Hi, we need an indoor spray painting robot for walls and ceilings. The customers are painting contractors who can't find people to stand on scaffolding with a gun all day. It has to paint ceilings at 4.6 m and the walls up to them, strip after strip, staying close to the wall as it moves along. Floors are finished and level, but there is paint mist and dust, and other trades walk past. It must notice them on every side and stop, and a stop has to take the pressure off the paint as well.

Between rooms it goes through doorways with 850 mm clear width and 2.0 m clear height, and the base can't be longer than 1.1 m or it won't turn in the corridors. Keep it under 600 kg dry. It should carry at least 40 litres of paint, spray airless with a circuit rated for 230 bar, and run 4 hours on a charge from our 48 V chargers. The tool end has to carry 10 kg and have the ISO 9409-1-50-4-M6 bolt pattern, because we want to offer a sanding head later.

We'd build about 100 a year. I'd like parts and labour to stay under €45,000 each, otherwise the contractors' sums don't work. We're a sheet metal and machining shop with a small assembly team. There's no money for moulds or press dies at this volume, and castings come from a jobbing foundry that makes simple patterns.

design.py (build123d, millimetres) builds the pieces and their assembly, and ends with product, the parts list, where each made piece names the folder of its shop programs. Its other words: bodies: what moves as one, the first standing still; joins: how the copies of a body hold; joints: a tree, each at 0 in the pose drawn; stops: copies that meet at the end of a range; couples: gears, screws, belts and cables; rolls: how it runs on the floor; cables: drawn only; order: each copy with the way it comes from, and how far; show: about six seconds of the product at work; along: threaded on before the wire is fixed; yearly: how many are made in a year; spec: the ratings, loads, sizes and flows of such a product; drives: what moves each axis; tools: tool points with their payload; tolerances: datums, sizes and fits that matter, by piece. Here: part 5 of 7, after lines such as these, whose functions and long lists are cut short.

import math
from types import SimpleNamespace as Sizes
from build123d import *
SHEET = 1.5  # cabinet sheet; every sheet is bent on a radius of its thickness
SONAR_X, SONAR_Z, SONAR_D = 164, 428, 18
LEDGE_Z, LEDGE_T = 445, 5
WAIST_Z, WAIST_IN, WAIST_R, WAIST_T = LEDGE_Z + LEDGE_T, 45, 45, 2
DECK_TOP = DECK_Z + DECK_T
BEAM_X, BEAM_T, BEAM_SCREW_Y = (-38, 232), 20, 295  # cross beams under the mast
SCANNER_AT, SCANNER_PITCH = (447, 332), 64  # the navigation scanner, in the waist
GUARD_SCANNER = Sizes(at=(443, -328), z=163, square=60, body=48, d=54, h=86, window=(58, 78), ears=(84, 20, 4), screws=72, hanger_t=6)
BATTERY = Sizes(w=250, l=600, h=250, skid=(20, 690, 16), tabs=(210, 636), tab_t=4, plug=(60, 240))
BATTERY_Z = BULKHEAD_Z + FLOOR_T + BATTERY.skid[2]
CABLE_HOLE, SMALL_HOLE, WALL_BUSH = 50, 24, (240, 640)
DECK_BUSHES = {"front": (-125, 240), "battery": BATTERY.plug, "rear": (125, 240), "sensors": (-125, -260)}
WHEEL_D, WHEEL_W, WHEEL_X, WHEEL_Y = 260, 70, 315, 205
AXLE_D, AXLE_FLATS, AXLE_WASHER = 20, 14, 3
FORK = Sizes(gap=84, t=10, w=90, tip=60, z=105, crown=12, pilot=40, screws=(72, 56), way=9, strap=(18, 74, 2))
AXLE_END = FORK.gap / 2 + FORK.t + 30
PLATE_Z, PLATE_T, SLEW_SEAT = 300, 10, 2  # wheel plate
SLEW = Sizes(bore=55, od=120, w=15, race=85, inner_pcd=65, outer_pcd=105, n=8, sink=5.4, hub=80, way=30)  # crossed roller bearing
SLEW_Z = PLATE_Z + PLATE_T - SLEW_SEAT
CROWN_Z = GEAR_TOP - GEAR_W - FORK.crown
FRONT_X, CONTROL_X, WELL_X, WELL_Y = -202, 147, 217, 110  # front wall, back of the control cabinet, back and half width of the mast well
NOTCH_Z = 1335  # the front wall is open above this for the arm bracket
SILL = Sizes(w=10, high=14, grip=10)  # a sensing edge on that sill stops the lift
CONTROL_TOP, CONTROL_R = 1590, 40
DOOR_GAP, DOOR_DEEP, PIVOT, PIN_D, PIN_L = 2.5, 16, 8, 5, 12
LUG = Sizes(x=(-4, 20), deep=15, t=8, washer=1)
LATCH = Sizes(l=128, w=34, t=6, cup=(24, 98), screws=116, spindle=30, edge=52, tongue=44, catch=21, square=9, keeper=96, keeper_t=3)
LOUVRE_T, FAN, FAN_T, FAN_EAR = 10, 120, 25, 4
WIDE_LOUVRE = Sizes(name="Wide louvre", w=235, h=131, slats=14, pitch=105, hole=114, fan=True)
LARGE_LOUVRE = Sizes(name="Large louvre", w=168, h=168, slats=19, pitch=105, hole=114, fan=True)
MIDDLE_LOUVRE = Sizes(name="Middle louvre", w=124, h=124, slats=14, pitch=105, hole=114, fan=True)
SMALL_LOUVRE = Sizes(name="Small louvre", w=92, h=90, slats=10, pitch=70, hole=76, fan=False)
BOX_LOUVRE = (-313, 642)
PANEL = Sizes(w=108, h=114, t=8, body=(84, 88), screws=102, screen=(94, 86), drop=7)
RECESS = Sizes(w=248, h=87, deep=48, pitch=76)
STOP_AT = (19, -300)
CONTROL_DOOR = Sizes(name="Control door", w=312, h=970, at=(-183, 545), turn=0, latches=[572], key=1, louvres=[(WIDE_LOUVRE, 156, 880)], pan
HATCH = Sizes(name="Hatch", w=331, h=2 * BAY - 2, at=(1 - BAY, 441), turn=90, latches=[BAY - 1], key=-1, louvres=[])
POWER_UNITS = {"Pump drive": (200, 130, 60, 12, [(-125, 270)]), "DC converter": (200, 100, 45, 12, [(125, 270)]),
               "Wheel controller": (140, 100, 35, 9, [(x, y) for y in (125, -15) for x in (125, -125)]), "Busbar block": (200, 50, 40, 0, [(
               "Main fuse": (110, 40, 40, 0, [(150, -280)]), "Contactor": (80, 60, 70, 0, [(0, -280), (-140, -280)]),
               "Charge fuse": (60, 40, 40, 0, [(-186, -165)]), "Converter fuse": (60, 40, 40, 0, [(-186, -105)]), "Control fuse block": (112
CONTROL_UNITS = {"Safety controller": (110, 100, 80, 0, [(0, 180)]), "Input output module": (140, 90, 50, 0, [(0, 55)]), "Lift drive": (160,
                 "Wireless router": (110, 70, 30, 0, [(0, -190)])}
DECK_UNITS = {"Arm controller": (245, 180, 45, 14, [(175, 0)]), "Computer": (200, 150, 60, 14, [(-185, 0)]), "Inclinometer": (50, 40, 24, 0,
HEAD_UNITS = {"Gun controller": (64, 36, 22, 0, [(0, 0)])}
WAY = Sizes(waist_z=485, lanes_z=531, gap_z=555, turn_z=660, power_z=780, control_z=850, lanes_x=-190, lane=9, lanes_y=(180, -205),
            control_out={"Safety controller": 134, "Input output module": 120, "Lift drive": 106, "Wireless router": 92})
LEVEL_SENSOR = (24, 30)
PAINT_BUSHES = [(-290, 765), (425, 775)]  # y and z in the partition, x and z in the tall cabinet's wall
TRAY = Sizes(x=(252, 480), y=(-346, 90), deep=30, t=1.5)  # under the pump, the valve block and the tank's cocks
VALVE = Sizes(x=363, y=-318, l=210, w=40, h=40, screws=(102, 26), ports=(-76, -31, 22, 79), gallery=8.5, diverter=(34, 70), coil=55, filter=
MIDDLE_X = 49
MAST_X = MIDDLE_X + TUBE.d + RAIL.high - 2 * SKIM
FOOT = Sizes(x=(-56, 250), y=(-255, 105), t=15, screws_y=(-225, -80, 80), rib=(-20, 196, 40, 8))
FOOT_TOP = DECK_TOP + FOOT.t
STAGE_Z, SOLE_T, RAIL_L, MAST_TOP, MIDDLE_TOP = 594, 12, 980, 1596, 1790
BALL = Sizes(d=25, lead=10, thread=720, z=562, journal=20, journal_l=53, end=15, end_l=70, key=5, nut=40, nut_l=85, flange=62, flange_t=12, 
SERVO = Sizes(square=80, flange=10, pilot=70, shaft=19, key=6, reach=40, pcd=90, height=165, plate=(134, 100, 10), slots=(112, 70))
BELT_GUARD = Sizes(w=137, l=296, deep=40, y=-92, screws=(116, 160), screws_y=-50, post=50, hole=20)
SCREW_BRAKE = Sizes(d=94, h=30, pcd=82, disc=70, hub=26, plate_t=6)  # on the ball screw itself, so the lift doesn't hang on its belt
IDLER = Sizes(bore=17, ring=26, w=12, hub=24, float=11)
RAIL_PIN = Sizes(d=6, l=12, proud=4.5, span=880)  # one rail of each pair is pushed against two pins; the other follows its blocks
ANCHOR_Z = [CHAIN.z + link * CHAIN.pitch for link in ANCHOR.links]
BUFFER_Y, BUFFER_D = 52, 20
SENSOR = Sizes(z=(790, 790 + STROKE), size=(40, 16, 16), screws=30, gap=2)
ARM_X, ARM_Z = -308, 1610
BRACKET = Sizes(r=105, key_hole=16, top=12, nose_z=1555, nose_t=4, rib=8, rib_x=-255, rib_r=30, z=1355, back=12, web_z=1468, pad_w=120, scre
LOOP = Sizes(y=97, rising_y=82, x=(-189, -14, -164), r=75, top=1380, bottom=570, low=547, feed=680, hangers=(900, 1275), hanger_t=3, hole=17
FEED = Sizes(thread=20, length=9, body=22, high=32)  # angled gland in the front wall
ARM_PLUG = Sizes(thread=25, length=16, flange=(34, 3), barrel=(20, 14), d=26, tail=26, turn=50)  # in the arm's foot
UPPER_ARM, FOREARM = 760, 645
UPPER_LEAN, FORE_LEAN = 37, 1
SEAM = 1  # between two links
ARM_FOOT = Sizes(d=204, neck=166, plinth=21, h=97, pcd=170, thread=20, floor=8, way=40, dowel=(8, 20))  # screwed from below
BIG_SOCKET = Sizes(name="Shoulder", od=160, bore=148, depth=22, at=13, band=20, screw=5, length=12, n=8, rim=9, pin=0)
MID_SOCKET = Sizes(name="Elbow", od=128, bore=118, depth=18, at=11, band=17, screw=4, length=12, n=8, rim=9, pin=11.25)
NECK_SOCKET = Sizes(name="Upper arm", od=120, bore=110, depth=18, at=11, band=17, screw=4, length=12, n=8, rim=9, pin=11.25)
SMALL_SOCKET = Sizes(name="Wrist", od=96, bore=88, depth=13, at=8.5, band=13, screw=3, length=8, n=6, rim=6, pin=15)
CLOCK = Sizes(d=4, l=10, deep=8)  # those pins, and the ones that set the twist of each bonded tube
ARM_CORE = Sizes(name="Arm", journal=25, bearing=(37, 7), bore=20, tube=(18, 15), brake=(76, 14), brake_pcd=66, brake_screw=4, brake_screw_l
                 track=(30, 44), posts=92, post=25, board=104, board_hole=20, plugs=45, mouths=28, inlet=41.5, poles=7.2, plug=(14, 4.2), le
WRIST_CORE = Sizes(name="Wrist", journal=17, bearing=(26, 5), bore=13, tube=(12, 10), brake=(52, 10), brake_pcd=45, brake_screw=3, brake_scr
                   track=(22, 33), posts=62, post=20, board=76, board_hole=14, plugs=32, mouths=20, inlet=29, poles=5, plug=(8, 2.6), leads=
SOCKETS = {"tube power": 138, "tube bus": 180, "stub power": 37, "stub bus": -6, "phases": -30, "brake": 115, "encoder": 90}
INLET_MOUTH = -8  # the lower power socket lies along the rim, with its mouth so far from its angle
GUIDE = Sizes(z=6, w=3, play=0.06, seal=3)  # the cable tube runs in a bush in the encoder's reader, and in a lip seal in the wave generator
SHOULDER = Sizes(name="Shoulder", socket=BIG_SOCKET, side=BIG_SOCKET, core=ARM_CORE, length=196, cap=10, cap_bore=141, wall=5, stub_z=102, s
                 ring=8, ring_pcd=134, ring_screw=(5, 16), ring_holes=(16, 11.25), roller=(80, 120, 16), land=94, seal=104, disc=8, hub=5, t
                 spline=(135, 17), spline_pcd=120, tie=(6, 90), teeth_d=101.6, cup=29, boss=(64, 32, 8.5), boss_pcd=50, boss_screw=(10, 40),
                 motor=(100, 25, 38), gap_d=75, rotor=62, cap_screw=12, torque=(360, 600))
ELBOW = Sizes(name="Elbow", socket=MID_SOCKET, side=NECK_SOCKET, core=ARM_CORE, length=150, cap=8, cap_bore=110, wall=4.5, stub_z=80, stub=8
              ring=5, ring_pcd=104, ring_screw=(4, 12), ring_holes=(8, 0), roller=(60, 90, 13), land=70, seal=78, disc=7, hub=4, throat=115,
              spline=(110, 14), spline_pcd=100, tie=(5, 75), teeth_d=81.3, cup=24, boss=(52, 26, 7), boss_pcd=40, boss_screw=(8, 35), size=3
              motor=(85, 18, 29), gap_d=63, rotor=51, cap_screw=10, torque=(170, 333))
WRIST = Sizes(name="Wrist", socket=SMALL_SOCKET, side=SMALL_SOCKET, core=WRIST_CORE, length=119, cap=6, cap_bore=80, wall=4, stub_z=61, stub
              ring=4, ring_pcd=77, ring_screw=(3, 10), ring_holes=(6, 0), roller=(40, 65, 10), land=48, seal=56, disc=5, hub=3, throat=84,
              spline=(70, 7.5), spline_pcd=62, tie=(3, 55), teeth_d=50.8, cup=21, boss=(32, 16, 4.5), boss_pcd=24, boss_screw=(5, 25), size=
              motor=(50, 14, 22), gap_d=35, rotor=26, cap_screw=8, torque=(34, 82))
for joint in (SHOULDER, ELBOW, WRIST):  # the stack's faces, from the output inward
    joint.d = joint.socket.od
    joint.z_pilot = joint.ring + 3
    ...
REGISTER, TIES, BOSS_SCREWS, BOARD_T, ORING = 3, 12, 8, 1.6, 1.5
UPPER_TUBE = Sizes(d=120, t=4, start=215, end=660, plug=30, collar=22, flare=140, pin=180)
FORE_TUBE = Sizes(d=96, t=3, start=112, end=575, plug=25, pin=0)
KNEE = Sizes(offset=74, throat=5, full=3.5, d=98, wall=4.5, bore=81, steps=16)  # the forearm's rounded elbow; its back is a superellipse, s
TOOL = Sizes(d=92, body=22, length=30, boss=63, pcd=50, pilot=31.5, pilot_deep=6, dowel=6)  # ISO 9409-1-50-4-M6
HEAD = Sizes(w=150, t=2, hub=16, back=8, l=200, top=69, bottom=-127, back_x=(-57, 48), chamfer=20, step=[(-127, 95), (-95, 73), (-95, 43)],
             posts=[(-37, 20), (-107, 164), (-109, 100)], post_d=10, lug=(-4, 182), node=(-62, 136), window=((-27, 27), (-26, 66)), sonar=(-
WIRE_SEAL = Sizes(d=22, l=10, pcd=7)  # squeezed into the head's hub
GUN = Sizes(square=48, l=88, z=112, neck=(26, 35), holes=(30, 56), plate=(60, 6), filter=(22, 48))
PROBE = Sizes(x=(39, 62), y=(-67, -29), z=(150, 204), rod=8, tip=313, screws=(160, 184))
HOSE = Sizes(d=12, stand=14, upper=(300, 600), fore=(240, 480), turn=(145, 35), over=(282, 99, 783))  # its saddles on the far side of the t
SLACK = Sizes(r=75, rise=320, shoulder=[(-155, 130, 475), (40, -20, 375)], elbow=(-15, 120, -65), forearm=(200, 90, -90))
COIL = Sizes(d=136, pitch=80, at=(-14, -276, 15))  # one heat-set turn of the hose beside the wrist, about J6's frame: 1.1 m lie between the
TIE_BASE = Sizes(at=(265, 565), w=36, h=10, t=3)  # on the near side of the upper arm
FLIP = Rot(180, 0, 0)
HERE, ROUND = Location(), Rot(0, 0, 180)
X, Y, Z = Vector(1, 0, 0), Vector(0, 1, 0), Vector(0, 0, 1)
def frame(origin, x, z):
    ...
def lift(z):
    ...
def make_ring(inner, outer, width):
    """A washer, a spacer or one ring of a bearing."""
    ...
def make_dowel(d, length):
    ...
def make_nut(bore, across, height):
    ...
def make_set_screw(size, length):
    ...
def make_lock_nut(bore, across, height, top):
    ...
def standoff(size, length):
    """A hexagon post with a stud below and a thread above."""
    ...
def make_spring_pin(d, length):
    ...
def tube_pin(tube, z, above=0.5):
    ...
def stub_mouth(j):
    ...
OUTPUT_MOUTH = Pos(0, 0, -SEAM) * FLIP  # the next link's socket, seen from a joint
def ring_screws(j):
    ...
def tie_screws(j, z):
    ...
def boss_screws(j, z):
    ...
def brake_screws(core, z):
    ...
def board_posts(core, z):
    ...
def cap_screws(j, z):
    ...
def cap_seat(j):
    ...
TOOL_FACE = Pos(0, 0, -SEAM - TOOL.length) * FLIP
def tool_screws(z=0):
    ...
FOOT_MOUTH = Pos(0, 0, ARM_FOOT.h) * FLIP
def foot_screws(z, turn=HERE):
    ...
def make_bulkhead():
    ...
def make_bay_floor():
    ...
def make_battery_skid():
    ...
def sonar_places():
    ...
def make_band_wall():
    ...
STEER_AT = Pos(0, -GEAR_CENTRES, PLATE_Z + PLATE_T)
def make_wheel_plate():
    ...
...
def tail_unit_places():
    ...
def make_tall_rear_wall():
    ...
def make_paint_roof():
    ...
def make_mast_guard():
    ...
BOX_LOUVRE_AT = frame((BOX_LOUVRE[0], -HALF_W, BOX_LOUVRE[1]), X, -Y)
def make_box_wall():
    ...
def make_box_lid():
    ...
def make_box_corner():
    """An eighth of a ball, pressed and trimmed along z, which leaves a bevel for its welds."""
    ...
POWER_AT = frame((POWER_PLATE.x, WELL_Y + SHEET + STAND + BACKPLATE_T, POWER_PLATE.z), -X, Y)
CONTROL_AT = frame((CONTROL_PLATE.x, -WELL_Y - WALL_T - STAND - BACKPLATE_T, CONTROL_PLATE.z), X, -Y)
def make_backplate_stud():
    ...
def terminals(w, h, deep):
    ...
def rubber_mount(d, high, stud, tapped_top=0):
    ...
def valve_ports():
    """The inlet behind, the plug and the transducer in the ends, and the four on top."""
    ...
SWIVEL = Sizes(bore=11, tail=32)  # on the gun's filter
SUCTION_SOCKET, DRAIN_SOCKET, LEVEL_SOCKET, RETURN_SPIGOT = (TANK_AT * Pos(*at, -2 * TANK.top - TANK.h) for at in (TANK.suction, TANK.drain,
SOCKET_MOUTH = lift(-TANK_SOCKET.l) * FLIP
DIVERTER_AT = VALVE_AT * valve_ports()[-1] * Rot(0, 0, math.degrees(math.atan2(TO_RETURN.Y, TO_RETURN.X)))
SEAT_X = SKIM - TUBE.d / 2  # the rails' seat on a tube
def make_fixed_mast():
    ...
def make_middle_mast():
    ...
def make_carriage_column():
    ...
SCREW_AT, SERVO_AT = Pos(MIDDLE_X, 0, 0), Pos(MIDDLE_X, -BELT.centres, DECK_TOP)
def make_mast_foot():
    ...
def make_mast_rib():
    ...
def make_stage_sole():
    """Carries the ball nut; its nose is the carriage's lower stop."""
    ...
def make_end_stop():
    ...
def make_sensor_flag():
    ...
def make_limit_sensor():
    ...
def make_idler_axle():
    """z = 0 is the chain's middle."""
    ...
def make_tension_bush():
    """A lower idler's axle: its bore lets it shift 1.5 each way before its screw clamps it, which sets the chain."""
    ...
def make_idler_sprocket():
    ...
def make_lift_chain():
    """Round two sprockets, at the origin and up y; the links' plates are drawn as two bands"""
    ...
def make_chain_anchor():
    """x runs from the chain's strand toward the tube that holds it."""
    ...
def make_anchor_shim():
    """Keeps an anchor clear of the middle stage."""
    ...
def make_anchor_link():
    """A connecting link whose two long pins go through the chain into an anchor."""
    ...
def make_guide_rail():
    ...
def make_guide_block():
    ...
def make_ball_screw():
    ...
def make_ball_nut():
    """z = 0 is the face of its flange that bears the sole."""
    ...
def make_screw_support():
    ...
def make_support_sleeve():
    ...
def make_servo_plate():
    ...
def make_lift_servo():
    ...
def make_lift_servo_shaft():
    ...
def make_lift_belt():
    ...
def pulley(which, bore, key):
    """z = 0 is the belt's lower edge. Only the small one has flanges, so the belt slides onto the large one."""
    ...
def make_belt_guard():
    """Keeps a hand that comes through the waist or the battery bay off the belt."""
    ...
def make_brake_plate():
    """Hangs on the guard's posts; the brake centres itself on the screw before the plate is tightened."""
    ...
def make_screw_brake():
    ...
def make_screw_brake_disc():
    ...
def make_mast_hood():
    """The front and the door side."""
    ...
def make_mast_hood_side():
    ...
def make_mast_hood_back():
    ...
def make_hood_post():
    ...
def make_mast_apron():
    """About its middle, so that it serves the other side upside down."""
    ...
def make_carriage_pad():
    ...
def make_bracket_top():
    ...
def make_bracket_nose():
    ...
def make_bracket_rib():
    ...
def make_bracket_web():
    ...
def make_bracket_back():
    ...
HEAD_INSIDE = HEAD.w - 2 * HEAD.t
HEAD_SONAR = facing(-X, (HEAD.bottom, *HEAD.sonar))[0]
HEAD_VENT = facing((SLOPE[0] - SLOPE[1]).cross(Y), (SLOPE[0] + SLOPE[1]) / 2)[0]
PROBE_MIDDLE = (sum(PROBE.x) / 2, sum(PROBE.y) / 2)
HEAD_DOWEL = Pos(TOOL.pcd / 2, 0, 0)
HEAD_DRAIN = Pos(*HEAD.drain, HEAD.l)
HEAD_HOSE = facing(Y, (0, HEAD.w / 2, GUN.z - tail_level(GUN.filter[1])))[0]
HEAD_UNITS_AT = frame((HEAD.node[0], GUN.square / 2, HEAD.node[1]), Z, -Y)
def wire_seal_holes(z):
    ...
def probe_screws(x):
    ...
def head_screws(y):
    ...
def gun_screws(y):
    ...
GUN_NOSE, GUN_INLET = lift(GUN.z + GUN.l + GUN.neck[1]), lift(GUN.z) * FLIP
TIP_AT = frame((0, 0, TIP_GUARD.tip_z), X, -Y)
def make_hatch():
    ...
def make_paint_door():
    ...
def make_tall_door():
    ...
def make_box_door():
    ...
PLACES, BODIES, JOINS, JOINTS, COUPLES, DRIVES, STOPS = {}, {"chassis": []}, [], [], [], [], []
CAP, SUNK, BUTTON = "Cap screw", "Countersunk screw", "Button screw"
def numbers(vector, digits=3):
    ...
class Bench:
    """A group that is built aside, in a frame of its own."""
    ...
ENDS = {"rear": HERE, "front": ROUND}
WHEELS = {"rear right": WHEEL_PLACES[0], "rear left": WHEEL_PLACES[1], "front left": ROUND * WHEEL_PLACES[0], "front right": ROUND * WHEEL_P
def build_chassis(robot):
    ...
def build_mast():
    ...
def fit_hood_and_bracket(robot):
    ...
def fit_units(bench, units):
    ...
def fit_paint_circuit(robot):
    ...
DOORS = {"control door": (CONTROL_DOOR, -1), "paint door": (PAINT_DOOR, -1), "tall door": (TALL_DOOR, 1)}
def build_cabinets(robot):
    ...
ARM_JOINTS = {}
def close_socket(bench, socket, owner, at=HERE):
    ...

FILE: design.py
def build_cartridge(name, j, at, body, output, output_at):
    """Output bearing, reducer, motor, brake and encoders of one joint; output_at turns the output parts about its axis."""
    c, size, rotor = j.core, j.name + " ", name + " rotor"
    core, far = c.name + " ", j.length
    unit = Bench(name + " cartridge", body, at)
    out = unit.moved(output_at, output)
    unit.fit(size + "carrier")
    unit.step(unit.lay(size + "bearing outer ring", lift(j.ring)) + out.lay(size + "bearing inner ring", lift(j.ring)), -Z, 25)
    ring = unit.fit(size + "bearing retainer", HERE, -Z, 10)
    unit.screw(SUNK, *j.ring_screw, ring_screws(j))
    unit.fit(size + "lip seal", HERE, -Z, 10, ring, "press")
    flange = out.fit("Tool flange" if output == "head" else size + "output flange", HERE, -Z, 20)
    out.fit(core + "wire bush", lift(-SEAM - (TOOL.length - TOOL.pilot_deep if output == "head" else j.disc)) * FLIP, -Z, 25, flange, "press")
    out.fit(size + "hub", HERE, Z, 60)
    cup = out.fit(size + "flexspline", lift(j.z_boss), Z, 50)
    out.screw(CAP, *j.boss_screw, boss_screws(j, j.z_boss + j.boss[2]))
    tube = out.fit(size + "cable tube", lift(-SEAM), Z, 90, flange, "glue")
    unit.fit(size + "circular spline", lift(j.z_spline), Z, far)

    motor = unit.aside(name + " motor")
    turning = motor.moved(body=rotor)
    case = motor.fit(size + "motor case", lift(j.z_case))
    motor.fit(core + "wave washer", lift(j.z_case + 1.5), Z, 60)
    front = motor.lay(core + "ball bearing outer ring", lift(j.z_case + 2)) + turning.lay(core + "ball bearing inner ring", lift(j.z_case + 2))
    motor.step(front, Z, 60)
    coils = motor.lay(size + "stator", lift(j.z_stack)) + motor.lay(size + "windings", lift(j.z_stack) * FLIP, lift(j.z_stack + j.motor[1]))
    JOINS.append([motor.step(coils, Z, 50), case, "glue"])
    armature = turning.aside(name + " armature")
    shaft = armature.fit(size + "motor shaft")
    magnets = armature.fit(size + "rotor", lift(j.z_stack - 2), Z, 70, shaft, "glue")
    motor.take(armature, Z, 80)
    cam = turning.fit(size + "wave generator", lift(j.z_spline + 0.5), -Z, 25, shaft, "press")
    turning.fit(core + "shaft seal", lift(j.z_spline + 0.3) * FLIP, -Z, 10, cam, "press")
    rear = motor.lay(core + "ball bearing outer ring", lift(j.z_shield)) + turning.lay(core + "ball bearing inner ring", lift(j.z_shield))
    motor.step(rear, Z, 40)
    JOINS.extend([[front[1], shaft, "press"], [rear[1], shaft, "press"]])
    motor.fit(size + "end shield", lift(j.z_shield), Z, 40, rear[0], "press")
    unit.take(motor, Z, far)
    unit.screw(CAP, *j.tie, tie_screws(j, j.z_brake))

    turning = unit.moved(body=rotor)
    brake = unit.lay(core + "brake", lift(j.z_brake)) + turning.lay(core + "brake disc", lift(j.z_brake))
    unit.step(brake, Z, 30)
    JOINS.append([brake[1], shaft, "press"])
    turning.fit(core + "motor encoder ring", lift(j.z_encoder), Z, 15, shaft, "press")
    out.fit(core + "output encoder ring", lift(j.z_encoder + 3), Z, 15, tube, "glue")
    reader = unit.fit(core + "encoder reader", lift(j.z_encoder), Z, 15)
    unit.fit(core + "tube bush", lift(j.z_encoder + GUIDE.z), Z, 6, reader, "press")  # it centres the reader on the tube before that is screwed tight
    unit.screw(CAP, c.brake_screw, c.brake_screw_l, brake_screws(c, j.z_encoder + 1.5))
    unit.fit(core + "board post", board_posts(c, j.z_brake), Z, 40)
    return unit, [coils[0], magnets], [cam, cup]


def build_joint(name, j, at, body, output, mouth, sweep, drawn, speed, carried=False):
    """One joint in its housing. mouth: the socket that takes its output; drawn: its angle as it stands; carried: the output stands and the housing turns."""
    joint = Bench(name + " joint", body, at)
    housing = joint.fit(j.name + " housing")
    cartridge, motor, reducer = build_cartridge(name, j, at, body, output, at.inverse() * mouth * OUTPUT_MOUTH.inverse())
    joint.take(cartridge, -Z, j.length)
    close_socket(joint, j.socket, housing)
    joint.hinge(name, *((output, body) if carried else (body, output)), range=[-sweep - drawn, sweep - drawn])
    joint.hinge(name + " rotor", body, name + " rotor")
    COUPLES.append({"follows": name + " rotor", "drive": name, "ratio": j.ratio if carried else -j.ratio, "between": reducer, "unit": True})
    DRIVES.append({"joint": name, "by": motor, "rated": j.torque[0], "peak": j.torque[1], "speed": speed, "brake": True})
    joint.housing, ARM_JOINTS[name] = housing, (j, at, body, output)
    return joint


def close_joint(joint, name, j):
    """The leads are long enough to be plugged into the board outside the housing; the phase leads are soldered once it stands on its posts."""
    joint.fit(j.core.name + " drive board", lift(j.z_board), Z, j.length - j.z_board)
    joint.screw(CAP, 3, 6, board_posts(j.core, j.z_board + BOARD_T), j.length - j.z_board)
    cover = joint.aside(name + " cap", lift(j.z_cap))
    cover.fit(j.name + " cap")
    cover.fit(j.name + " cap seal", lift(-2.5), -Z, 8)
    joint.take(cover, Z, 15)
    joint.screw(CAP, 3, j.cap_screw, cap_screws(j, j.z_cap + cap_seat(j)), j.cap)


def pin_tube(bench, tube, name):
    for z in (tube.start + tube.plug / 2, tube.end - tube.plug / 2):
        bench.along_z("Clocking pin", tube_pin(tube, z, -CLOCK.l - 0.3), CLOCK.l + 2, name, "press")


def leaning(degrees):
    """The direction that leans forward from upright."""
    return Vector(-math.sin(math.radians(degrees)), 0, math.cos(math.radians(degrees)))


FOOT_AT = Pos(ARM_X, 0, ARM_Z)
PLUG_AT = FOOT_AT * Rot(0, 0, -ARM_PLUG.turn)
J1 = frame((ARM_X, 0, ARM_Z + ARM_FOOT.h + SEAM), -Y, Z)
J2 = frame((J1 * stub_mouth(SHOULDER)).position - Y * SEAM, leaning(UPPER_LEAN), -Y)
ELBOW_AT = (J2 * Pos(UPPER_ARM, 0, SHOULDER.stub_z)).position
J3 = frame(ELBOW_AT + Y * ELBOW.stub_z, -leaning(UPPER_LEAN), -Y)
KNEE_AT = frame(J3.position + Y * SEAM, -leaning(FORE_LEAN), Y)
J4 = frame((KNEE_AT * Pos(FOREARM, 0, KNEE.offset - SEAM - WRIST.stub_z)).position, leaning(FORE_LEAN), Y)
J5 = frame(J4.position - Y * (SEAM + WRIST.stub) - Z * WRIST.stub_z, Y, Z)
J6 = frame(J5.position - Z * (SEAM + WRIST.stub) - X * WRIST.stub_z, Z, X)
HEAD_AT = frame((J6 * TOOL_FACE).position, Z, -X)
UPPER_AT, FORE_AT = J2 * frame((0, 0, SHOULDER.stub_z), Z, X), KNEE_AT * frame((0, 0, KNEE.offset - SEAM), Z, X)  # z along each tube
SADDLE_TURN = [Rot(0, 0, angle) for angle in HOSE.turn]


def build_arm():
    """From the foot out: each joint's output goes into the link before it, or the next link onto it. Boards and caps come last."""
    arm = Bench("arm", "carriage")
    foot = arm.fit("Arm foot", FOOT_AT)
    arm.fit("Arm socket", FOOT_AT, -Z, 20)
    arm.fit("Arm socket nut", FOOT_AT * lift(ARM_FOOT.floor), Z, 12)
    mouths = {"J1": FOOT_AT * FOOT_MOUTH, "J2": J1 * stub_mouth(SHOULDER), "J3": KNEE_AT, "J4": J5 * stub_mouth(WRIST), "J5": J6 * stub_mouth(WRIST), "J6": J6 * OUTPUT_MOUTH}
    j1 = build_joint("J1", SHOULDER, J1, "shoulder", "carriage", mouths["J1"], 175, 0, 120, carried=True)
    j2 = build_joint("J2", SHOULDER, J2, "upper arm", "shoulder", mouths["J2"], 175, UPPER_LEAN, 120, carried=True)
    j3 = build_joint("J3", ELBOW, J3, "upper arm", "forearm", mouths["J3"], 160, 180 - UPPER_LEAN + FORE_LEAN, 150)
    j4 = build_joint("J4", WRIST, J4, "forearm", "wrist 1", mouths["J4"], 175, 0, 180)
    j5 = build_joint("J5", WRIST, J5, "wrist 1", "wrist 2", mouths["J5"], 175, 0, 180)
    j6 = build_joint("J6", WRIST, J6, "wrist 2", "head", mouths["J6"], 175, 0, 180)

    def plug(group, body, owner, socket, mouth, way):
        bench = arm.moved(mouth, body)
        bench.take(group, way, socket.depth + 10)
        close_socket(bench, socket, owner)

    upper = Bench("upper arm link", "upper arm", UPPER_AT)
    root = upper.fit("Upper arm root", lift(SHOULDER.stub))
    tube = upper.fit("Upper arm tube", lift(UPPER_TUBE.start), Z, 40, root, "glue")
    upper.fit("Upper arm end", lift(UPPER_ARM - ELBOW.stub), Z, 40, tube, "glue")
    pin_tube(upper, UPPER_TUBE, tube)
    upper.fit("Upper arm hose saddle", [lift(z) * SADDLE_TURN[0] for z in HOSE.upper], (SADDLE_TURN[0] * Pos(X)).position, 10, tube, "glue")
    upper.fit("Tie base", [lift(z) for z in TIE_BASE.at], X, 10, tube, "glue")
    fore = Bench("forearm link", "forearm", FORE_AT)
    knee = fore.fit("Forearm elbow", FORE_AT.inverse() * KNEE_AT)
    tube = fore.fit("Forearm tube", lift(FORE_TUBE.start), Z, 40, knee, "glue")
    fore.fit("Forearm end", lift(FOREARM - WRIST.stub), Z, 40, tube, "glue")
    pin_tube(fore, FORE_TUBE, tube)
    fore.fit("Forearm hose saddle", [lift(z) * SADDLE_TURN[1] for z in HOSE.fore], (SADDLE_TURN[1] * Pos(X)).position, 10, tube, "glue")
    plug(j1, "carriage", foot, BIG_SOCKET, mouths["J1"], -Z)
    plug(j2, "shoulder", j1.housing, BIG_SOCKET, mouths["J2"], -Z)
    plug(upper, "upper arm", j2.housing, BIG_SOCKET, J2 * stub_mouth(SHOULDER), -Z)
    plug(j3, "upper arm", j3.housing, NECK_SOCKET, J3 * stub_mouth(ELBOW), Z)
    plug(fore, "forearm", knee, MID_SOCKET, mouths["J3"], Z)
    plug(j4, "forearm", j4.housing, SMALL_SOCKET, J4 * stub_mouth(WRIST), Z)
    plug(j5, "wrist 1", j5.housing, SMALL_SOCKET, mouths["J4"], Z)
    plug(j6, "wrist 2", j6.housing, SMALL_SOCKET, mouths["J5"], Z)
    for name, (j, at, body, _) in ARM_JOINTS.items():
        close_joint(arm.moved(at, body), name, j)
    return arm


# ---------------------------------------------------------------- spray head
CASE_AT = HEAD_AT * lift(HEAD.hub)


def fit_head(robot):
    flange, head = robot.moved(HEAD_AT, "head"), robot.moved(CASE_AT, "head")
    flange.fit("Head dowel", HEAD_DOWEL * lift(-8), Z, 12, "Tool flange-1", "press")
    hub = flange.fit("Head hub", HERE, Z, 25)
    flange.fit("Wire seal", lift(HEAD.hub + 3 - WIRE_SEAL.l), Z, 12, hub, "press")
    case = head.aside("head case")
    side = case.fit("Head side")
    back = case.fit("Head back", HERE, -Y, 10, side)
    plate = case.fit("Gun plate", HERE, -Y, 10, back)
    case.fit("Head post", head_screws(-HEAD_INSIDE / 2)[:3], -Y, 10, side)
    hood = case.fit("Head hood", HERE, -Y, 160, [side, plate])
    case.fit("Head belly", HERE, -Y, 160, [side, hood])
    case.fit("Head lug", HERE, -Y, 15, hood)
    case.fit("Gun boot", HERE, [-Z * 4, X * 36.5, -Y * 150], to=hood, by="glue")
    case.fit("Hose bush", HEAD_HOSE, Y, 12, side, "press")
    case.fit("Drain valve", HEAD_DRAIN * lift(-HEAD.t) * FLIP, [-Z * 6, -Y * 120], to=hood, by="press")
    fit_units(case.moved(HEAD_UNITS_AT), HEAD_UNITS)
    for piece, at, off in (("Sonar", HEAD_SONAR, 30), ("Vent plug", HEAD_VENT, 4.1)):
        case.along_z(piece, [at], 35)
        case.fit(piece + " nut", at * lift(-HEAD.t) * FLIP, [-Plane(at).z_dir * off, -Y * 60])
    case.fit("Wall probe", HERE, [-Z * 125, -Y * 60])
    case.screw(BUTTON, 4, 8, probe_screws(HEAD.top))
    head.take(case, Z, 20)
    head.screw(CAP, 6, 35, tool_screws(HEAD.back))
    head.fit("Spray gun", HERE, Z, 100)
    head.screw(CAP, 5, 55, gun_screws(-GUN.square / 2))
    head.fit("Gun filter", GUN_INLET * Rot(0, 0, -90), [-Z * 12, -Y * 120])
    head.step(head.lay("Tip guard", GUN_NOSE) + head.lay("Spray tip", GUN_NOSE * TIP_AT), Z, 18)
    head.fit("Head cover", HERE, -Y, 10)
    head.screw(BUTTON, 4, 10, head_screws(-HEAD.w / 2))


ROBOT = Bench("robot", "chassis")
build_chassis(ROBOT)
ROBOT.take(build_mast(), Z, 100)
ROBOT.screw(CAP, 10, 35, mast_screws(FOOT_TOP))
fit_paint_circuit(ROBOT)
build_cabinets(ROBOT)
fit_hood_and_bracket(ROBOT)
ROBOT.take(build_arm(), Z, 20)
ROBOT.moved(FOOT_AT, "carriage").fit(f"{CAP} M8x30", foot_screws(-BRACKET.top, FLIP), [-Z * 80, -X * 220])
ROBOT.moved(PLUG_AT, "carriage").fit("Arm plug", HERE, [-Z * 80, -X * 200], to="Arm socket-1", by="press")
fit_head(ROBOT)


# ================================================================ cables and hoses
CABLES = []
PLUS, MINUS, FEEDER, MOTOR, SIGNAL, PAINT_HOSE = "#c01818 rubber", "black rubber", "#24282c rubber", "#e07818 rubber", "#8a9096 rubber", "#1c1c1c rubber"


def cable(d, finish, *corners, bend=3.2):
    """From corner to corner, each a point on the chassis, or a body, a point and perhaps that bend's radius; the other bends have a radius of so many diameters."""
    corners = [corner if isinstance(corner, tuple) and isinstance(corner[0], str) else ("chassis", Vector(corner)) for corner in corners]
    bodies, at, radii = zip(*[(*corner, bend * d)[:3] for corner in corners])
    ways = [(b - a).normalized() for a, b in zip(at, at[1:])]
    through = [(bodies[0], at[0], ways[0])]
    for body, corner, radius, before, after in zip(bodies[1:], at[1:], radii[1:], ways, ways[1:]):
        half = math.radians(before.get_angle(after)) / 2
        through.append((body, corner - before * radius * math.tan(half), before))
        if half > 0.45:
            through.append((body, corner + (after - before).normalized() * radius * (1 / math.cos(half) - 1), (before + after).normalized()))
        if half > 0.02:
            through.append((body, corner + after * radius * math.tan(half), after))
    through.append((bodies[-1], at[-1], ways[-1]))
    CABLES.append({"d": d, "finish": finish, "through": [[body, numbers(point, 2), numbers(way)] for body, point, way in through]})


def on(body, at, *points):
    return [(body, (at * Pos(point)).position) for point in points]


def at_height(point, z):
    return Vector(point.X, point.Y, z)


def slot(centre, k, z):
    """One of six places round the middle of a cable bush."""
    return Vector(*centre, z) + Vector(13, 0).rotate(Axis.Z, 60 * k)


def lead(unit, terminal, out, copy=0, down_to=None):
    """From a unit's terminal to so far in front of its plate, and perhaps on down to a height."""
    at, units = next(pair for pair in ((POWER_AT, POWER_UNITS), (CONTROL_AT, CONTROL_UNITS), (DECK_UNITS_AT, DECK_UNITS), (CASE_AT * HEAD_UNITS_AT, HEAD_UNITS)) if unit in pair[1])
    w, h, deep, _, places = units[unit]
    place = at * Pos(places[copy]) * terminals(w, h, deep)[terminal]
    front = (place * lift(out + 10 - deep)).position
    return [place.position, front] + ([at_height(front, down_to)] if down_to else [])


def link(d, finish, out, first, second):
    """Between two units on one plate, each given as its name, terminal and perhaps copy."""
    cable(d, finish, *lead(*first[:2], out, *first[2:]), *lead(*second[:2], out, *second[2:])[::-1])


def to_power(*terminal, copy=0):
    return lead(*terminal, copy, WAY.power_z)[::-1]


def to_control(unit, terminal):
    return lead(unit, terminal, WAY.control_out[unit], 0, WAY.control_z)[::-1]


def under_the_well(lane):
    """From the tall cabinet to the control cabinet."""
    x, (far, near) = WAY.lanes_x + WAY.lane * lane, WAY.lanes_y
    return [(x, far, WAY.turn_z), (x, far, WAY.lanes_z), (x, near, WAY.lanes_z), (x, near, WAY.turn_z)]


def from_the_box(unit, terminal, k):
    """From a unit in the front box through the front wall into the tall cabinet."""
    y, z, _ = slot(WALL_BUSH, k, 0)
    return [*lead(unit, terminal, z - DECK_TOP), (FRONT_X - 45, y, z), (FRONT_X + 38, y, z), (FRONT_X + 38, y, WAY.power_z - 45)]


def over_hinge(name, k, *points):
    """From a point behind a door to its hinge, and down along that, where the cable twists."""
    door, side = DOORS[name]
    corner = (door_place(door, side) * Pos(24 + 6 * k, points[-1][1], -62)).position
    return [*on(name, door_place(door, side), *points), (name, corner), corner - Z * 110]


def fan_lead(name, louvre=0):
    _, x, y = DOORS[name][0].louvres[louvre]
    return over_hinge(name, louvre, (x - FAN / 2, y, -FAN_T / 2), (x - FAN / 2 - 25, y, -FAN_T / 2))


def wire_supply():
    x, y = BATTERY.plug
    plus, minus = (Vector(x + side * 10, y, BATTERY_Z + BATTERY.h + 25) for side in (-1, 1))
    socket, isolator, antenna = ((place * lift(-40)).position for place in tail_unit_places())
    cable(10, PLUS, plus, at_height(plus, WAY.turn_z), *to_power("Main fuse", 5, 100))
    cable(10, MINUS, minus, at_height(minus, WAY.turn_z), *to_power("Busbar block", 9, 130))
    cable(10, PLUS, isolator - Y * 9, isolator - Y * 9 - X * 60, socket - Y * 9 - X * 130 + Z * 45, *lead("Main fuse", 0, 103)[::-1])
    cable(10, PLUS, isolator + Y * 9, isolator + Y * 9 - X * 50, *lead("Contactor", 0, 120, 1)[::-1])
    link(10, PLUS, 105, ("Contactor", 4, 1), ("Contactor", 0, 0))
    link(10, PLUS, 105, ("Contactor", 4, 0), ("Busbar block", 7))
    cable(7, PLUS, socket - Y * 8, socket - Y * 8 - X * 80, *lead("Charge fuse", 0, 100)[::-1])
    cable(7, MINUS, socket + Y * 8, socket + Y * 8 - X * 80, *lead("Busbar block", 3, 125)[::-1])
    link(7, PLUS, 118, ("Charge fuse", 2), ("Main fuse", 2))
    link(5, PLUS, 110, ("Contactor", 1, 1), ("Converter fuse", 0))
    link(5, PLUS, 135, ("Converter fuse", 2), ("DC converter", 0))
    link(5, MINUS, 145, ("Busbar block", 6), ("DC converter", 1))
    link(8, FEEDER, 150, ("DC converter", 11), ("Control fuse block", 0))
    link(10, FEEDER, 115, ("Busbar block", 0), ("Pump drive", 11))
    for copy, terminal in enumerate((10, 1, 11, 2)):
        link(8, FEEDER, 100 if copy < 2 else 85, ("Busbar block", terminal), ("Wheel controller", 0, copy))
    cable(8, FEEDER, *to_power("Busbar block", 4, 145)[::-1], *under_the_well(0), *to_control("Lift drive", 0))
    cable(10, FEEDER, *from_the_box("Arm controller", 14, 0), *to_power("Busbar block", 5, 160))
    cable(6, FEEDER, *from_the_box("Computer", 0, 1), *to_power("Control fuse block", 6, 195))
    for lane, unit in enumerate(("Safety controller", "Input output module", "Wireless router"), 1):
        cable(5, FEEDER, *to_power("Control fuse block", 6 - lane, 195)[::-1], *under_the_well(lane), *to_control(unit, 0))
    for louvre in (0, 1):
        cable(4, FEEDER, *fan_lead("tall door", louvre), *lead("Control fuse block", 2 - louvre, 180 - 6 * louvre)[::-1])
    fan = BOX_LOUVRE_AT * Pos(-FAN / 2, 0, -FAN_T / 2)
    cable(4, FEEDER, fan.position, fan.position - X * 25, *lead("Computer", 11, BOX_LOUVRE[1] - DECK_TOP)[::-1])
    cable(5, SIGNAL, antenna, at_height(antenna, WAY.power_z), *under_the_well(4), *to_control("Wireless router", 1))

def wire_signals():
    for terminal, k, lane, unit in ((1, 2, 5, "Wireless router"), (2, 3, 6, "Input output module")):  # Ethernet and CAN
        cable(5, SIGNAL, *from_the_box("Computer", terminal, k)[:-1], *under_the_well(lane)[1:], *to_control(unit, 3 - terminal // 2 * 2))
    link(5, SIGNAL, 80, ("Computer", 9), ("Inclinometer", 0))
    link(5, SIGNAL, 90, ("Computer", 10), ("Arm controller", 0))
    link(5, SIGNAL, 75, ("Input output module", 1), ("Lift drive", 1))
    link(5, SIGNAL, 100, ("Safety controller", 1), ("Input output module", 2))
    cable(5, SIGNAL, *to_power("Wheel controller", 7, 140, copy=2)[::-1], *under_the_well(7), *to_control("Lift drive", 2))
    for first, second in ((2, 0), (0, 1), (1, 3)):
        link(5, SIGNAL, 60, ("Wheel controller", 6, first), ("Wheel controller", 7, second))
    link(5, SIGNAL, 76, ("Wheel controller", 6, 3), ("Pump drive", 9))
    for copy in (0, 1):
        cable(4, SIGNAL, *to_power("Contactor", 2, 88, copy=copy)[::-1], *under_the_well(8 + copy), *to_control("Safety controller", 2))

    stop = Vector(*STOP_AT, CONTROL_TOP - SHEET - 44)
    cable(5, SIGNAL, stop, stop - Z * 60, *lead("Safety controller", 5, 110)[::-1])
    for k, place in enumerate(button_places()):
        x, y, deep = CONTROL_DOOR.recess[0] + place.position.X, CONTROL_DOOR.recess[1], -RECESS.deep - 30
        cable(4, SIGNAL, *over_hinge("control door", k, (x, y + 21, deep), (x, y + 75 + 6 * k, deep)), *to_control("Input output module", 3))
    x, y = CONTROL_DOOR.panel
    cable(6, SIGNAL, *over_hinge("control door", 1, (x - PANEL.body[0] / 2, y, -18), (x - PANEL.body[0] / 2 - 25, y, -18)), *lead("Wireless router", 5, 95)[::-1])
    cable(4, FEEDER, *fan_lead("control door"), *lead("Input output module", 0, 100)[::-1])

    def from_below(k, z, unit, terminal):
        place = slot(DECK_BUSHES["sensors"], k, z)
        return [place, at_height(place, WAY.turn_z), *to_control(unit, terminal)]

    for k, tail in zip((1, 0, 2, 4), [(turn * place * lift(-30)).position for turn in ENDS.values() for place in sonar_places()]):
        side, x = math.copysign(1, tail.Y), math.copysign(SONAR_X + 22 + 8 * (tail.Y > 0), tail.X)
        way = from_below(k, WAY.waist_z, "Input output module", 4)
        cable(5, SIGNAL, tail, tail - Y * side * 40, (x, side * 195, SONAR_Z), (x, side * 195, WAY.waist_z), (x, way[0].Y, WAY.waist_z), *way)
    for k, turn in zip((5, 3), ENDS.values()):  # up through the wheel plates, and across the waist
        way, (x, y), z = from_below(k, WAY.waist_z, "Safety controller", 3), GUARD_SCANNER.at, PLATE_Z + 70
        rise = on("chassis", turn, (x, y, GUARD_SCANNER.z), (x, y, z), (WHEEL_X + 55, -240, z + 30), (WHEEL_X + 55, -240, WAY.waist_z))
        across = [(BEAM_X[1] + 50, way[0].Y, WAY.waist_z)] if turn is HERE else [(x, y, WAY.waist_z) for x, y in ((FRONT_X, 240), (FRONT_X, way[0].Y))]
        cable(6, SIGNAL, *rise, *across, *way)
    (x, y), bush = SCANNER_AT, slot(DECK_BUSHES["front"], 4, WAY.waist_z)
    box = from_the_box("Computer", 3, 4)[:-2]
    cable(6, SIGNAL, (x - 18, y - 18, WAIST_Z + 15), (x - 18, y - 85, WAIST_Z + 15), (x - 70, bush.Y, bush.Z), bush, at_height(bush, box[-1][2]), *box[::-1])
    (x, y), z = DECK_BUSHES["sensors"], LEDGE_Z - 4
    cable(6, SIGNAL, (MIDDLE_X - SCREW_BRAKE.d / 2, 0, z), (x + 40, 0, z), (x + 40, 0, WAY.waist_z), (x + 40, y, WAY.waist_z), (x, y, WAY.waist_z), (x, y, WAY.turn_z), *to_control("Lift drive", 4))
    link(5, SIGNAL, 115, ("Safety controller", 1), ("Lift drive", 3))
    x, y = FRONT_X + SILL.w / 2, -60
    cable(3, SIGNAL, (x, y, NOTCH_Z - SILL.grip), (x, y, WAY.gap_z), (x, WAY.lanes_y[1], WAY.gap_z), (x, WAY.lanes_y[1], WAY.turn_z), *to_control("Safety controller", 4))

    for k, (z, unit) in enumerate(zip(SENSOR.z, ("Safety controller", "Input output module"))):  # down the face of the fixed mast, and over its rib
        x, y, end, low = MAST_X + SEAT_X - 8 + 5 * k, -15 * k, z - SENSOR.size[0] / 2, STAGE_Z - 8
        aside = [(x - 5, 0, end - 30), (x, y, end - 70)] * k
        cable(4, SIGNAL, (x - 5 * k, 0, end), *aside, (x, y, low), (x, -95, low), (x, -95, WAY.gap_z), (x, FOOT.y[0], WAY.gap_z), (x, FOOT.y[0], WAY.turn_z), *to_control(unit, 4 + k))

    x, (y, z) = CONTROL_X + 30, PAINT_BUSHES[0]  # out of the paint cabinet through one bush, high above its tray
    sensor, coil = (VALVE_AT * valve_ports()[2] * lift(8 + VALVE.sensor[1])).position, (DIVERTER_AT * lift(8 + VALVE.diverter[1] + VALVE.coil)).position
    level = (LEVEL_SOCKET * SOCKET_MOUTH * Pos(-LEVEL_SENSOR[0] / 2, 0, LEVEL_SENSOR[1] + 2)).position
    ways = ([sensor, (x, sensor.Y, sensor.Z)], [level, (x, level.Y, level.Z)], [coil, at_height(coil, z), (coil.X - 50, TRAY.y[0], z), (x, TRAY.y[0], z)])
    for k, (way, unit) in enumerate(zip(ways, (("Input output module", 6), ("Input output module", 7), ("Safety controller", 5)))):
        beside = strand(k, 5)
        cable(5, SIGNAL, *way, *[(at, y + beside.X, z + beside.Y) for at in (x, CONTROL_X - 40)], *to_control(*unit))


def wire_motors():
    for name, at in WHEELS.items():
        end, left = name.split()[0], "left" in name
        way, copy = (1 if end == "rear" else -1), (end == "rear") + 2 * left
        hub, steering = at_height(at.position, WAY.waist_z), at_height((at * STEER_AT).position, WAY.waist_z) - X * way * 12
        level, ahead, aside = CROWN_Z + FORK.way / 2, FORK.w / 2 + 23, -AXLE_END - 26
        fork = on(name + " fork", at, (-6, 0, SLEW_Z), (-6, 0, level), (ahead, 0, level), (ahead, aside, level - 55), (0, aside, WHEEL_D / 2), (0, -AXLE_END, WHEEL_D / 2))
        for k, (target, rest) in enumerate(((hub, [at_height(hub, SLEW_Z + 80), *fork]), (steering, []))):
            bush, x = slot(DECK_BUSHES[end], 2 * left + k, WAY.waist_z), way * (BEAM_X[1] + 20 + 8 * k + 14 * (target.Y > 0))
            run = [(x, 205, WAY.waist_z), (x, target.Y, WAY.waist_z)] if target.Y < WHEEL_Y - 1 else []
            cable(7, MOTOR, *to_power("Wheel controller", 2 + 2 * k, 175 - 15 * left, copy=copy)[::-1], at_height(bush, DECK_TOP + 70), bush, *run, target, *rest)
    plug = (SERVO_AT * lift(SERVO.height + 14)).position
    cable(9, MOTOR, plug, plug + Z * 50, *to_control("Lift drive", 8))
    plug, (x, z) = (PUMP_ON_MOUNTS * Pos(0, 60, 175)).position, PAINT_BUSHES[1]
    cable(10, MOTOR, *lead("Pump drive", 0, 190, 0, z), (x, WELL_Y + 70, z), (x, WELL_Y - 60, z), at_height(plug, z), plug)


def hanging_loop(side):
    """From a front corner of the well over to the last hanger, and down into a loop that rises half as fast as the carriage."""
    (climbing, hanging, rising), y = LOOP.x, side * LOOP.y
    arch = on("chassis", HERE, (climbing, y, LOOP.top), (hanging, y, LOOP.top))
    return [(*corner, LOOP.r) for corner in arch + on("middle stage", HERE, (hanging, y, LOOP.bottom), (rising, side * LOOP.rising_y, LOOP.bottom))]


def strand(k, d):
    """Where one of three wires lies beside the other two."""
    return Vector(0.6 * d, 0).rotate(Axis.Z, 120 * k + 60)


def socket_place(name, r, z, across=0):
    """A wire's place at one socket of a drive board."""
    return Vector(r, across, z).rotate(Axis.Z, SOCKETS[name])


def through_the_tube(name, k, d):
    """From the sockets on top of a board, down the cable tube and out of the joint's output."""
    j, at, body, output = ARM_JOINTS[name]
    c, top, beside = j.core, j.z_board + BOARD_T, strand(k, d)
    mouth = socket_place("tube bus", c.mouths, top + 2.5) if k == 2 else socket_place("tube power", c.mouths, top + c.plug[1], (0.5 - k) * c.poles)
    return on(body, at, mouth, beside + Z * mouth.Z, beside + Z * j.z_case) + on(output, at, beside - Z * (j.socket.depth + 12 if name != "J2" and j is not WRIST else j.disc + 2))


def through_the_stub(name, k, d):
    """From the sockets under a board, out over the motor's edge, along it and into the middle of the stub."""
    j, at, body, _ = ARM_JOINTS[name]
    c, beside, x = j.core, strand(k, d), j.spline[0] / 2 + 3 * d
    if k == 2:
        start = [socket_place("stub bus", c.plugs + 2, j.z_board - z) for z in (6, 6 + 2 * d)]
    else:
        start = [socket_place("stub power", c.inlet + (0.5 - k) * c.poles, j.z_board - c.plug[1], INLET_MOUTH - run) for run in (0, c.plug[0] + 2 * d)]
    edge, level = Vector(x, start[1].Y - d * (k < 2), start[1].Z - 12), j.stub_z + beside.X
    return on(body, at, *start, edge, (x, beside.Y, level), (j.stub + 10, beside.Y, level))


def wire_arm():
    (x, y, z), high, gland = LOOP.x[2:] + (-LOOP.rising_y, BRACKET.way_z), LOOP.feed + FEED.high, FRONT_X + SHEET - FEED.length
    cable(12, FEEDER, *lead("Arm controller", 1, LOOP.feed - DECK_TOP), (FRONT_X - 50, -LOOP.y, LOOP.feed), (gland, -LOOP.y, LOOP.feed))
    plug = on("carriage", PLUG_AT, *[(reach, 0, z - ARM_Z) for reach in (LOOP.rising_y / math.sin(math.radians(ARM_PLUG.turn)), ARM_PLUG.tail)])
    cable(12, FEEDER, (LOOP.x[0], -LOOP.y, high), *hanging_loop(-1), *on("carriage", HERE, (x, y, z - 170), (x + 30, y, z - 90), (x + 30, y, z)), *plug, bend=4)
    main, thick, thin = ARM_CORE.supply, ARM_CORE.wire, WRIST_CORE.wire
    for k, (finish, d) in enumerate(((PLUS, main), (MINUS, main), (SIGNAL, thick))):  # 48 V and the bus, from board to board
        cable(d, finish, *through_the_tube("J1", k, main), *on("carriage", J1, strand(k, main) + Z * (ARM_Z + ARM_PLUG.length - J1.position.Z)))
        cable(d, finish, *through_the_stub("J1", k, main)[:-1], *through_the_tube("J2", k, main)[-2::-1])
        cable(d, finish, *through_the_stub("J2", k, main), *through_the_stub("J3", k, main)[::-1])
        cable(thin if k == 2 else thick, finish, *through_the_tube("J3", k, thick), *on("forearm", FORE_AT, strand(k, thick)), *through_the_stub("J4", k, thick)[::-1])
        for first, second in (("J4", "J5"), ("J5", "J6")):
            cable(thin, finish, *through_the_tube(first, k, thin), *through_the_stub(second, k, thin)[-2::-1])
        hole = wire_seal_holes(0)[2 - k].position
        seal = on("head", HEAD_AT, (*tuple(strand(2 - k, thin))[:2], -2), hole + Z * (HEAD.hub - WIRE_SEAL.l)) + on("head", CASE_AT, hole + Z * 24, (-45, -15 - 3 * k, 45))
        cable(thin, finish, *through_the_tube("J6", k, thin), *seal, *[("head", point) for point in lead("Gun controller", 0, 40 + 3 * k)[::-1]])
    for j, at, body, _ in ARM_JOINTS.values():
        c, (pads, pitch) = j.core, j.core.phases
        coil, brake = min(c.leads[0], j.motor[0] / 2 - c.phase / 2 - 0.5), (c.brake[0] + c.phase) / 2 + 1
        for k in (-1, 0, 1):  # the motor's phases, through the end shield
            way = ((coil, j.z_shield - 1.5, k * c.phase), (brake, j.z_brake + 1, k * c.phase), (pads, j.z_board - 5, k * pitch), (pads, j.z_board, k * pitch))
            cable(c.phase, MOTOR, *on(body, at, *[socket_place("phases", *point) for point in way]))
        level = j.z_brake + 6
        cable(2, FEEDER, *on(body, at, *[socket_place("brake", r, z) for r, z in ((c.brake[0] / 2 - 1, level), (c.plugs, level), (c.plugs, j.z_board - 5))]))
        cable(2, SIGNAL, *on(body, at, socket_place("encoder", c.track[1] / 2 + 2, j.z_encoder + 6), socket_place("encoder", c.plugs - 4, j.z_board - 2.5)))
    sonar, probe = (HEAD_SONAR * lift(-30)).position, Vector(*PROBE_MIDDLE, PROBE.z[0])
    for terminal, way in ((1, [(0, -GUN.square / 2, GUN.z + 20), (0, -50, GUN.z + 20)]), (2, [sonar, sonar + X * 15]), (3, [probe, probe - Z * 25, (0, -58, GUN.z)])):
        cable(3, SIGNAL, *on("head", CASE_AT, *way), *[("head", point) for point in lead("Gun controller", terminal, 50)[::-1]])


def lay_hose():
    """One conductive thermoplastic hose of 6.4 bore for 230 bar, least radius 50, from the filter to the gun. All that holds it is open or slit, so it is laid in with its swaged swivel nuts on; the nuts aren't drawn"""
    start = (VALVE_AT * valve_ports()[3] * lift(8 + VALVE.filter[1] + 16)).position
    x, y, z = HOSE.over
    upper, fore = (on(body, at * turn, *[(tube.d / 2 + HOSE.stand, 0, z) for z in (first - 60, first, last, last + 60)])
                   for body, at, turn, tube, (first, last) in zip(("upper arm", "forearm"), (UPPER_AT, FORE_AT), SADDLE_TURN, (UPPER_TUBE, FORE_TUBE), (HOSE.upper, HOSE.fore)))
    coil = [Vector(COIL.at) + Vector(-COIL.d / 2, COIL.pitch * k / 4, COIL.d / 2).rotate(Axis.Y, -90 * k) for k in range(5)]
    shoulder, elbow = ([(*corner, SLACK.r) for corner in loop] for loop in (on("carriage", HERE, (LOOP.x[2], LOOP.rising_y, ARM_Z + SLACK.rise)) + on("shoulder", J1, *SLACK.shoulder),
                                                                          on("upper arm", J3, SLACK.elbow) + on("forearm", FORE_AT, SLACK.forearm)))
    cable(HOSE.d, PAINT_HOSE, start, at_height(start, z), (x, start.Y + 90, z), (x, y, z), (start.X, y, LOOP.low), (LOOP.x[0], LOOP.y, LOOP.low), *hanging_loop(1), *shoulder, *upper, *elbow, *fore,
          *on("wrist 1", J4, (60, 80, 190)), *on("wrist 2", J6, *coil), *on("head", CASE_AT * HEAD_HOSE, (0, 0, 110), (0, 0, SWIVEL.tail - HEAD.w / 2)), bend=4.6)


wire_supply()
wire_signals()
wire_motors()
wire_arm()
lay_hose()


def copies(name, piece):
    return [place * piece for place in PLACES[name]]


if __name__ == "__main__":
    assembly = Compound(children=[
        *copies("Bay floor", make_bay_floor()),  # Bay floor
        *copies("Battery skid", make_battery_skid()),  # Battery skid
        *copies("Bulkhead", make_bulkhead()),  # Bulkhead
        *copies("Wheel plate", make_wheel_plate()),  # Wheel plate
        *copies("Scanner hanger", make_scanner_hanger()),  # Scanner hanger
        *copies("Band wall", make_band_wall()),  # Band wall
        *copies("Ledge", make_ledge()),  # Ledge
        *copies("Waist wall", make_waist_wall()),  # Waist wall
        *copies("Rear waist wall", make_rear_waist_wall()),  # Rear waist wall
        *copies("Cross beam", make_cross_beam()),  # Cross beam
        *copies("Deck post", make_deck_post()),  # Deck post
        *copies("Hinge lug", make_hinge_lug()),  # Hinge lug
        *copies("Latch keeper", make_latch_keeper()),  # Latch keeper
        *copies("Deck", make_deck()),  # Deck
        *copies("Deck lug", make_deck_lug()),  # Deck lug
        *copies("Skirt rim", make_skirt_rim()),  # Skirt rim
        *copies("Skirt", make_skirt()),  # Skirt
        *copies("Hatch", make_hatch()),  # Hatch
        *copies("Battery", make_battery()),  # Battery
        *copies("Laser scanner", make_laser_scanner()),  # Laser scanner
        *copies("Safety scanner", make_safety_scanner()),  # Safety scanner
        *copies("Sonar", make_sonar()),  # Sonar
        *copies("Sonar nut", make_nut(SONAR_D, 24, 4)),  # Sonar nut
        *copies("Cable bush", cable_bush(CABLE_HOLE)),  # Cable bush
        *copies("Steering gear", make_steering_gear()),  # Steering gear
        *copies("Steering pinion", make_steering_pinion()),  # Steering pinion
        *copies("Fork crown", make_fork_crown()),  # Fork crown
        *copies("Fork cheek", make_fork_cheek()),  # Fork cheek
        *copies("Cable strap", make_cable_strap()),  # Cable strap
        *copies("Steering cable bush", cable_bush(SLEW.way)),  # Steering cable bush
        *copies("Steering bearing outer ring", slew_ring(SLEW.race + 0.4, SLEW.od, SLEW.outer_pcd)),  # Steering bearing outer ring
        *copies("Steering bearing inner ring", slew_ring(SLEW.bore, SLEW.race, SLEW.inner_pcd)),  # Steering bearing inner ring
        *copies("Hub drive axle", make_hub_drive_axle()),  # Hub drive axle
        *copies("Wheel hub", make_wheel_hub()),  # Wheel hub
        *copies("Tyre", make_tyre()),  # Tyre
        *copies("Axle nut", make_lock_nut(AXLE_D, 30, 18, 24)),  # Axle nut
        *copies("Axle washer", make_ring(21, 37, AXLE_WASHER)),  # Axle washer
        *copies("Steering motor", make_steering_motor()),  # Steering motor
        *copies("Steering motor shaft", make_steering_motor_shaft()),  # Steering motor shaft
        *copies("Pinion washer", make_ring(5.3, 20, 1.2)),  # Pinion washer
        *copies("Mast foot", make_mast_foot()),  # Mast foot
        *copies("Fixed mast", make_fixed_mast()),  # Fixed mast
        *copies("Mast rib", make_mast_rib()),  # Mast rib
        *copies("Middle mast", make_middle_mast()),  # Middle mast
        *copies("Stage sole", make_stage_sole()),  # Stage sole
        *copies("Idler axle", make_idler_axle()),  # Idler axle
        *copies("Sensor flag", make_sensor_flag()),  # Sensor flag
        *copies("Hood post", make_hood_post()),  # Hood post
        *copies("Carriage column", make_carriage_column()),  # Carriage column
        *copies("Carriage pad", make_carriage_pad()),  # Carriage pad
        *copies("End stop", make_end_stop()),  # End stop
        *copies("Chain anchor", make_chain_anchor()),  # Chain anchor
        *copies("Anchor shim", make_anchor_shim()),  # Anchor shim
        *copies("Tension bush", make_tension_bush()),  # Tension bush
        *copies("Servo plate", make_servo_plate()),  # Servo plate
        *copies("Guide rail", make_guide_rail()),  # Guide rail
        *copies("Rail pin", make_dowel(RAIL_PIN.d, RAIL_PIN.l)),  # Rail pin
        *copies("Guide block", make_guide_block()),  # Guide block
        *copies("Ball screw", make_ball_screw()),  # Ball screw
        *copies("Ball nut", make_ball_nut()),  # Ball nut
        *copies("Screw support", make_screw_support()),  # Screw support
        *copies("Support sleeve", make_support_sleeve()),  # Support sleeve
        *copies("Lock nut", make_nut(BALL.journal, 30, BALL.lock)),  # Lock nut
        *copies("Stage buffer", rubber_mount(BUFFER_D, STAGE_Z - SOLE_T - FOOT_TOP, 12)),  # Stage buffer
        *copies("Lift servo", make_lift_servo()),  # Lift servo
        *copies("Lift servo shaft", make_lift_servo_shaft()),  # Lift servo shaft
        *copies("Large pulley", pulley(0, BALL.end, BALL.key)),  # Large pulley
        *copies("Small pulley", pulley(1, SERVO.shaft, SERVO.key)),  # Small pulley
        *copies("Set screw", make_set_screw(5, 6)),  # Set screw
        *copies("Belt guard", make_belt_guard()),  # Belt guard
        *copies("Brake plate", make_brake_plate()),  # Brake plate
        *copies("Screw brake", make_screw_brake()),  # Screw brake
        *copies("Screw brake disc", make_screw_brake_disc()),  # Screw brake disc
        *copies("Guard post", standoff(5, BELT_GUARD.post)),  # Guard post
        *copies("Lift belt", make_lift_belt()),  # Lift belt
        *copies("Idler sprocket", make_idler_sprocket()),  # Idler sprocket
        *copies("Idler bearing ring", make_ring(IDLER.bore, IDLER.ring, IDLER.w)),  # Idler bearing ring
        *copies("Idler washer", make_ring(6.4, 22, 1.6)),  # Idler washer
        *copies("Tension washer", make_ring(8.4, 24, 2)),  # Tension washer
        *copies("Lift chain", make_lift_chain()),  # Lift chain
        *copies("Anchor link", make_anchor_link()),  # Anchor link
        *copies("Limit sensor", make_limit_sensor()),  # Limit sensor
        *copies("Mast hood", make_mast_hood()),  # Mast hood
        *copies("Mast hood back", make_mast_hood_back()),  # Mast hood back
        *copies("Mast hood side", make_mast_hood_side()),  # Mast hood side
        *copies("Mast apron", make_mast_apron()),  # Mast apron
        *copies("Front wall", make_front_wall()),  # Front wall
        *copies("Tall shell", make_tall_shell()),  # Tall shell
        *copies("Tall rear wall", make_tall_rear_wall()),  # Tall rear wall
        *copies("Mast guard", make_mast_guard()),  # Mast guard
        *copies("Well wall", make_well_wall()),  # Well wall
        *copies("Well cover", make_well_cover()),  # Well cover
        *copies("Partition", make_partition()),  # Partition
        *copies("Side panel", make_side_panel()),  # Side panel
        *copies("Box wall", make_box_wall()),  # Box wall
        *copies("Box lid", make_box_lid()),  # Box lid
        *copies("Box corner", make_box_corner()),  # Box corner
        *copies("Control door", make_control_door()),  # Control door
        *copies("Button recess", make_button_recess()),  # Button recess
        *copies("Paint door", make_paint_door()),  # Paint door
        *copies("Tall door", make_tall_door()),  # Tall door
        *copies("Box door", make_box_door()),  # Box door
        *copies("Paint roof", make_paint_roof()),  # Paint roof
        *copies("Backplate stud", make_backplate_stud()),  # Backplate stud
        *copies("Loop hanger", make_loop_hanger()),  # Loop hanger
        *copies("Bracket back", make_bracket_back()),  # Bracket back
        *copies("Bracket top", make_bracket_top()),  # Bracket top
        *copies("Bracket rib", make_bracket_rib()),  # Bracket rib
        *copies("Bracket web", make_bracket_web()),  # Bracket web
        *copies("Bracket nose", make_bracket_nose()),  # Bracket nose
        *copies("Hinge pin", make_spring_pin(PIN_D, PIN_L)),  # Hinge pin
        *copies("Hinge washer", make_ring(5.3, 10, LUG.washer)),  # Hinge washer
        *copies("Latch", make_latch()),  # Latch
        *copies("Latch spindle", make_latch_spindle()),  # Latch spindle
        *copies("Latch tongue", make_latch_tongue()),  # Latch tongue
        *copies("Latch pad", foam_pad(LATCH.keeper - 6)),  # Latch pad
        *copies("Hatch pad", foam_pad(HATCH.h)),  # Hatch pad
        *copies("Middle louvre", louvre(MIDDLE_LOUVRE)),  # Middle louvre
        *copies("Wide louvre", louvre(WIDE_LOUVRE)),  # Wide louvre
        *copies("Large louvre", louvre(LARGE_LOUVRE)),  # Large louvre
        *copies("Small louvre", louvre(SMALL_LOUVRE)),  # Small louvre
        *copies("Fan", make_fan()),  # Fan
        *copies("Touch panel", make_touch_panel()),  # Touch panel
        *copies("Touch screen", make_touch_screen()),  # Touch screen
        *copies("Selector bezel", make_button_bezel()),  # Selector bezel
        *copies("Selector key", make_selector_key()),  # Selector key
        *copies("Start button bezel", make_button_bezel()),  # Start button bezel
        *copies("Start button", make_button_cap()),  # Start button
        *copies("Halt button bezel", make_button_bezel()),  # Halt button bezel
        *copies("Halt button", make_button_cap()),  # Halt button
        *copies("Emergency stop button", make_stop_button()),  # Emergency stop button
        *copies("Contact block", make_contact_block()),  # Contact block
        *copies("Charge socket", tail_unit(50, 3)),  # Charge socket
        *copies("Battery isolator", tail_unit(52, 3, 12)),  # Battery isolator
        *copies("Antenna", tail_unit(56, 6)),  # Antenna
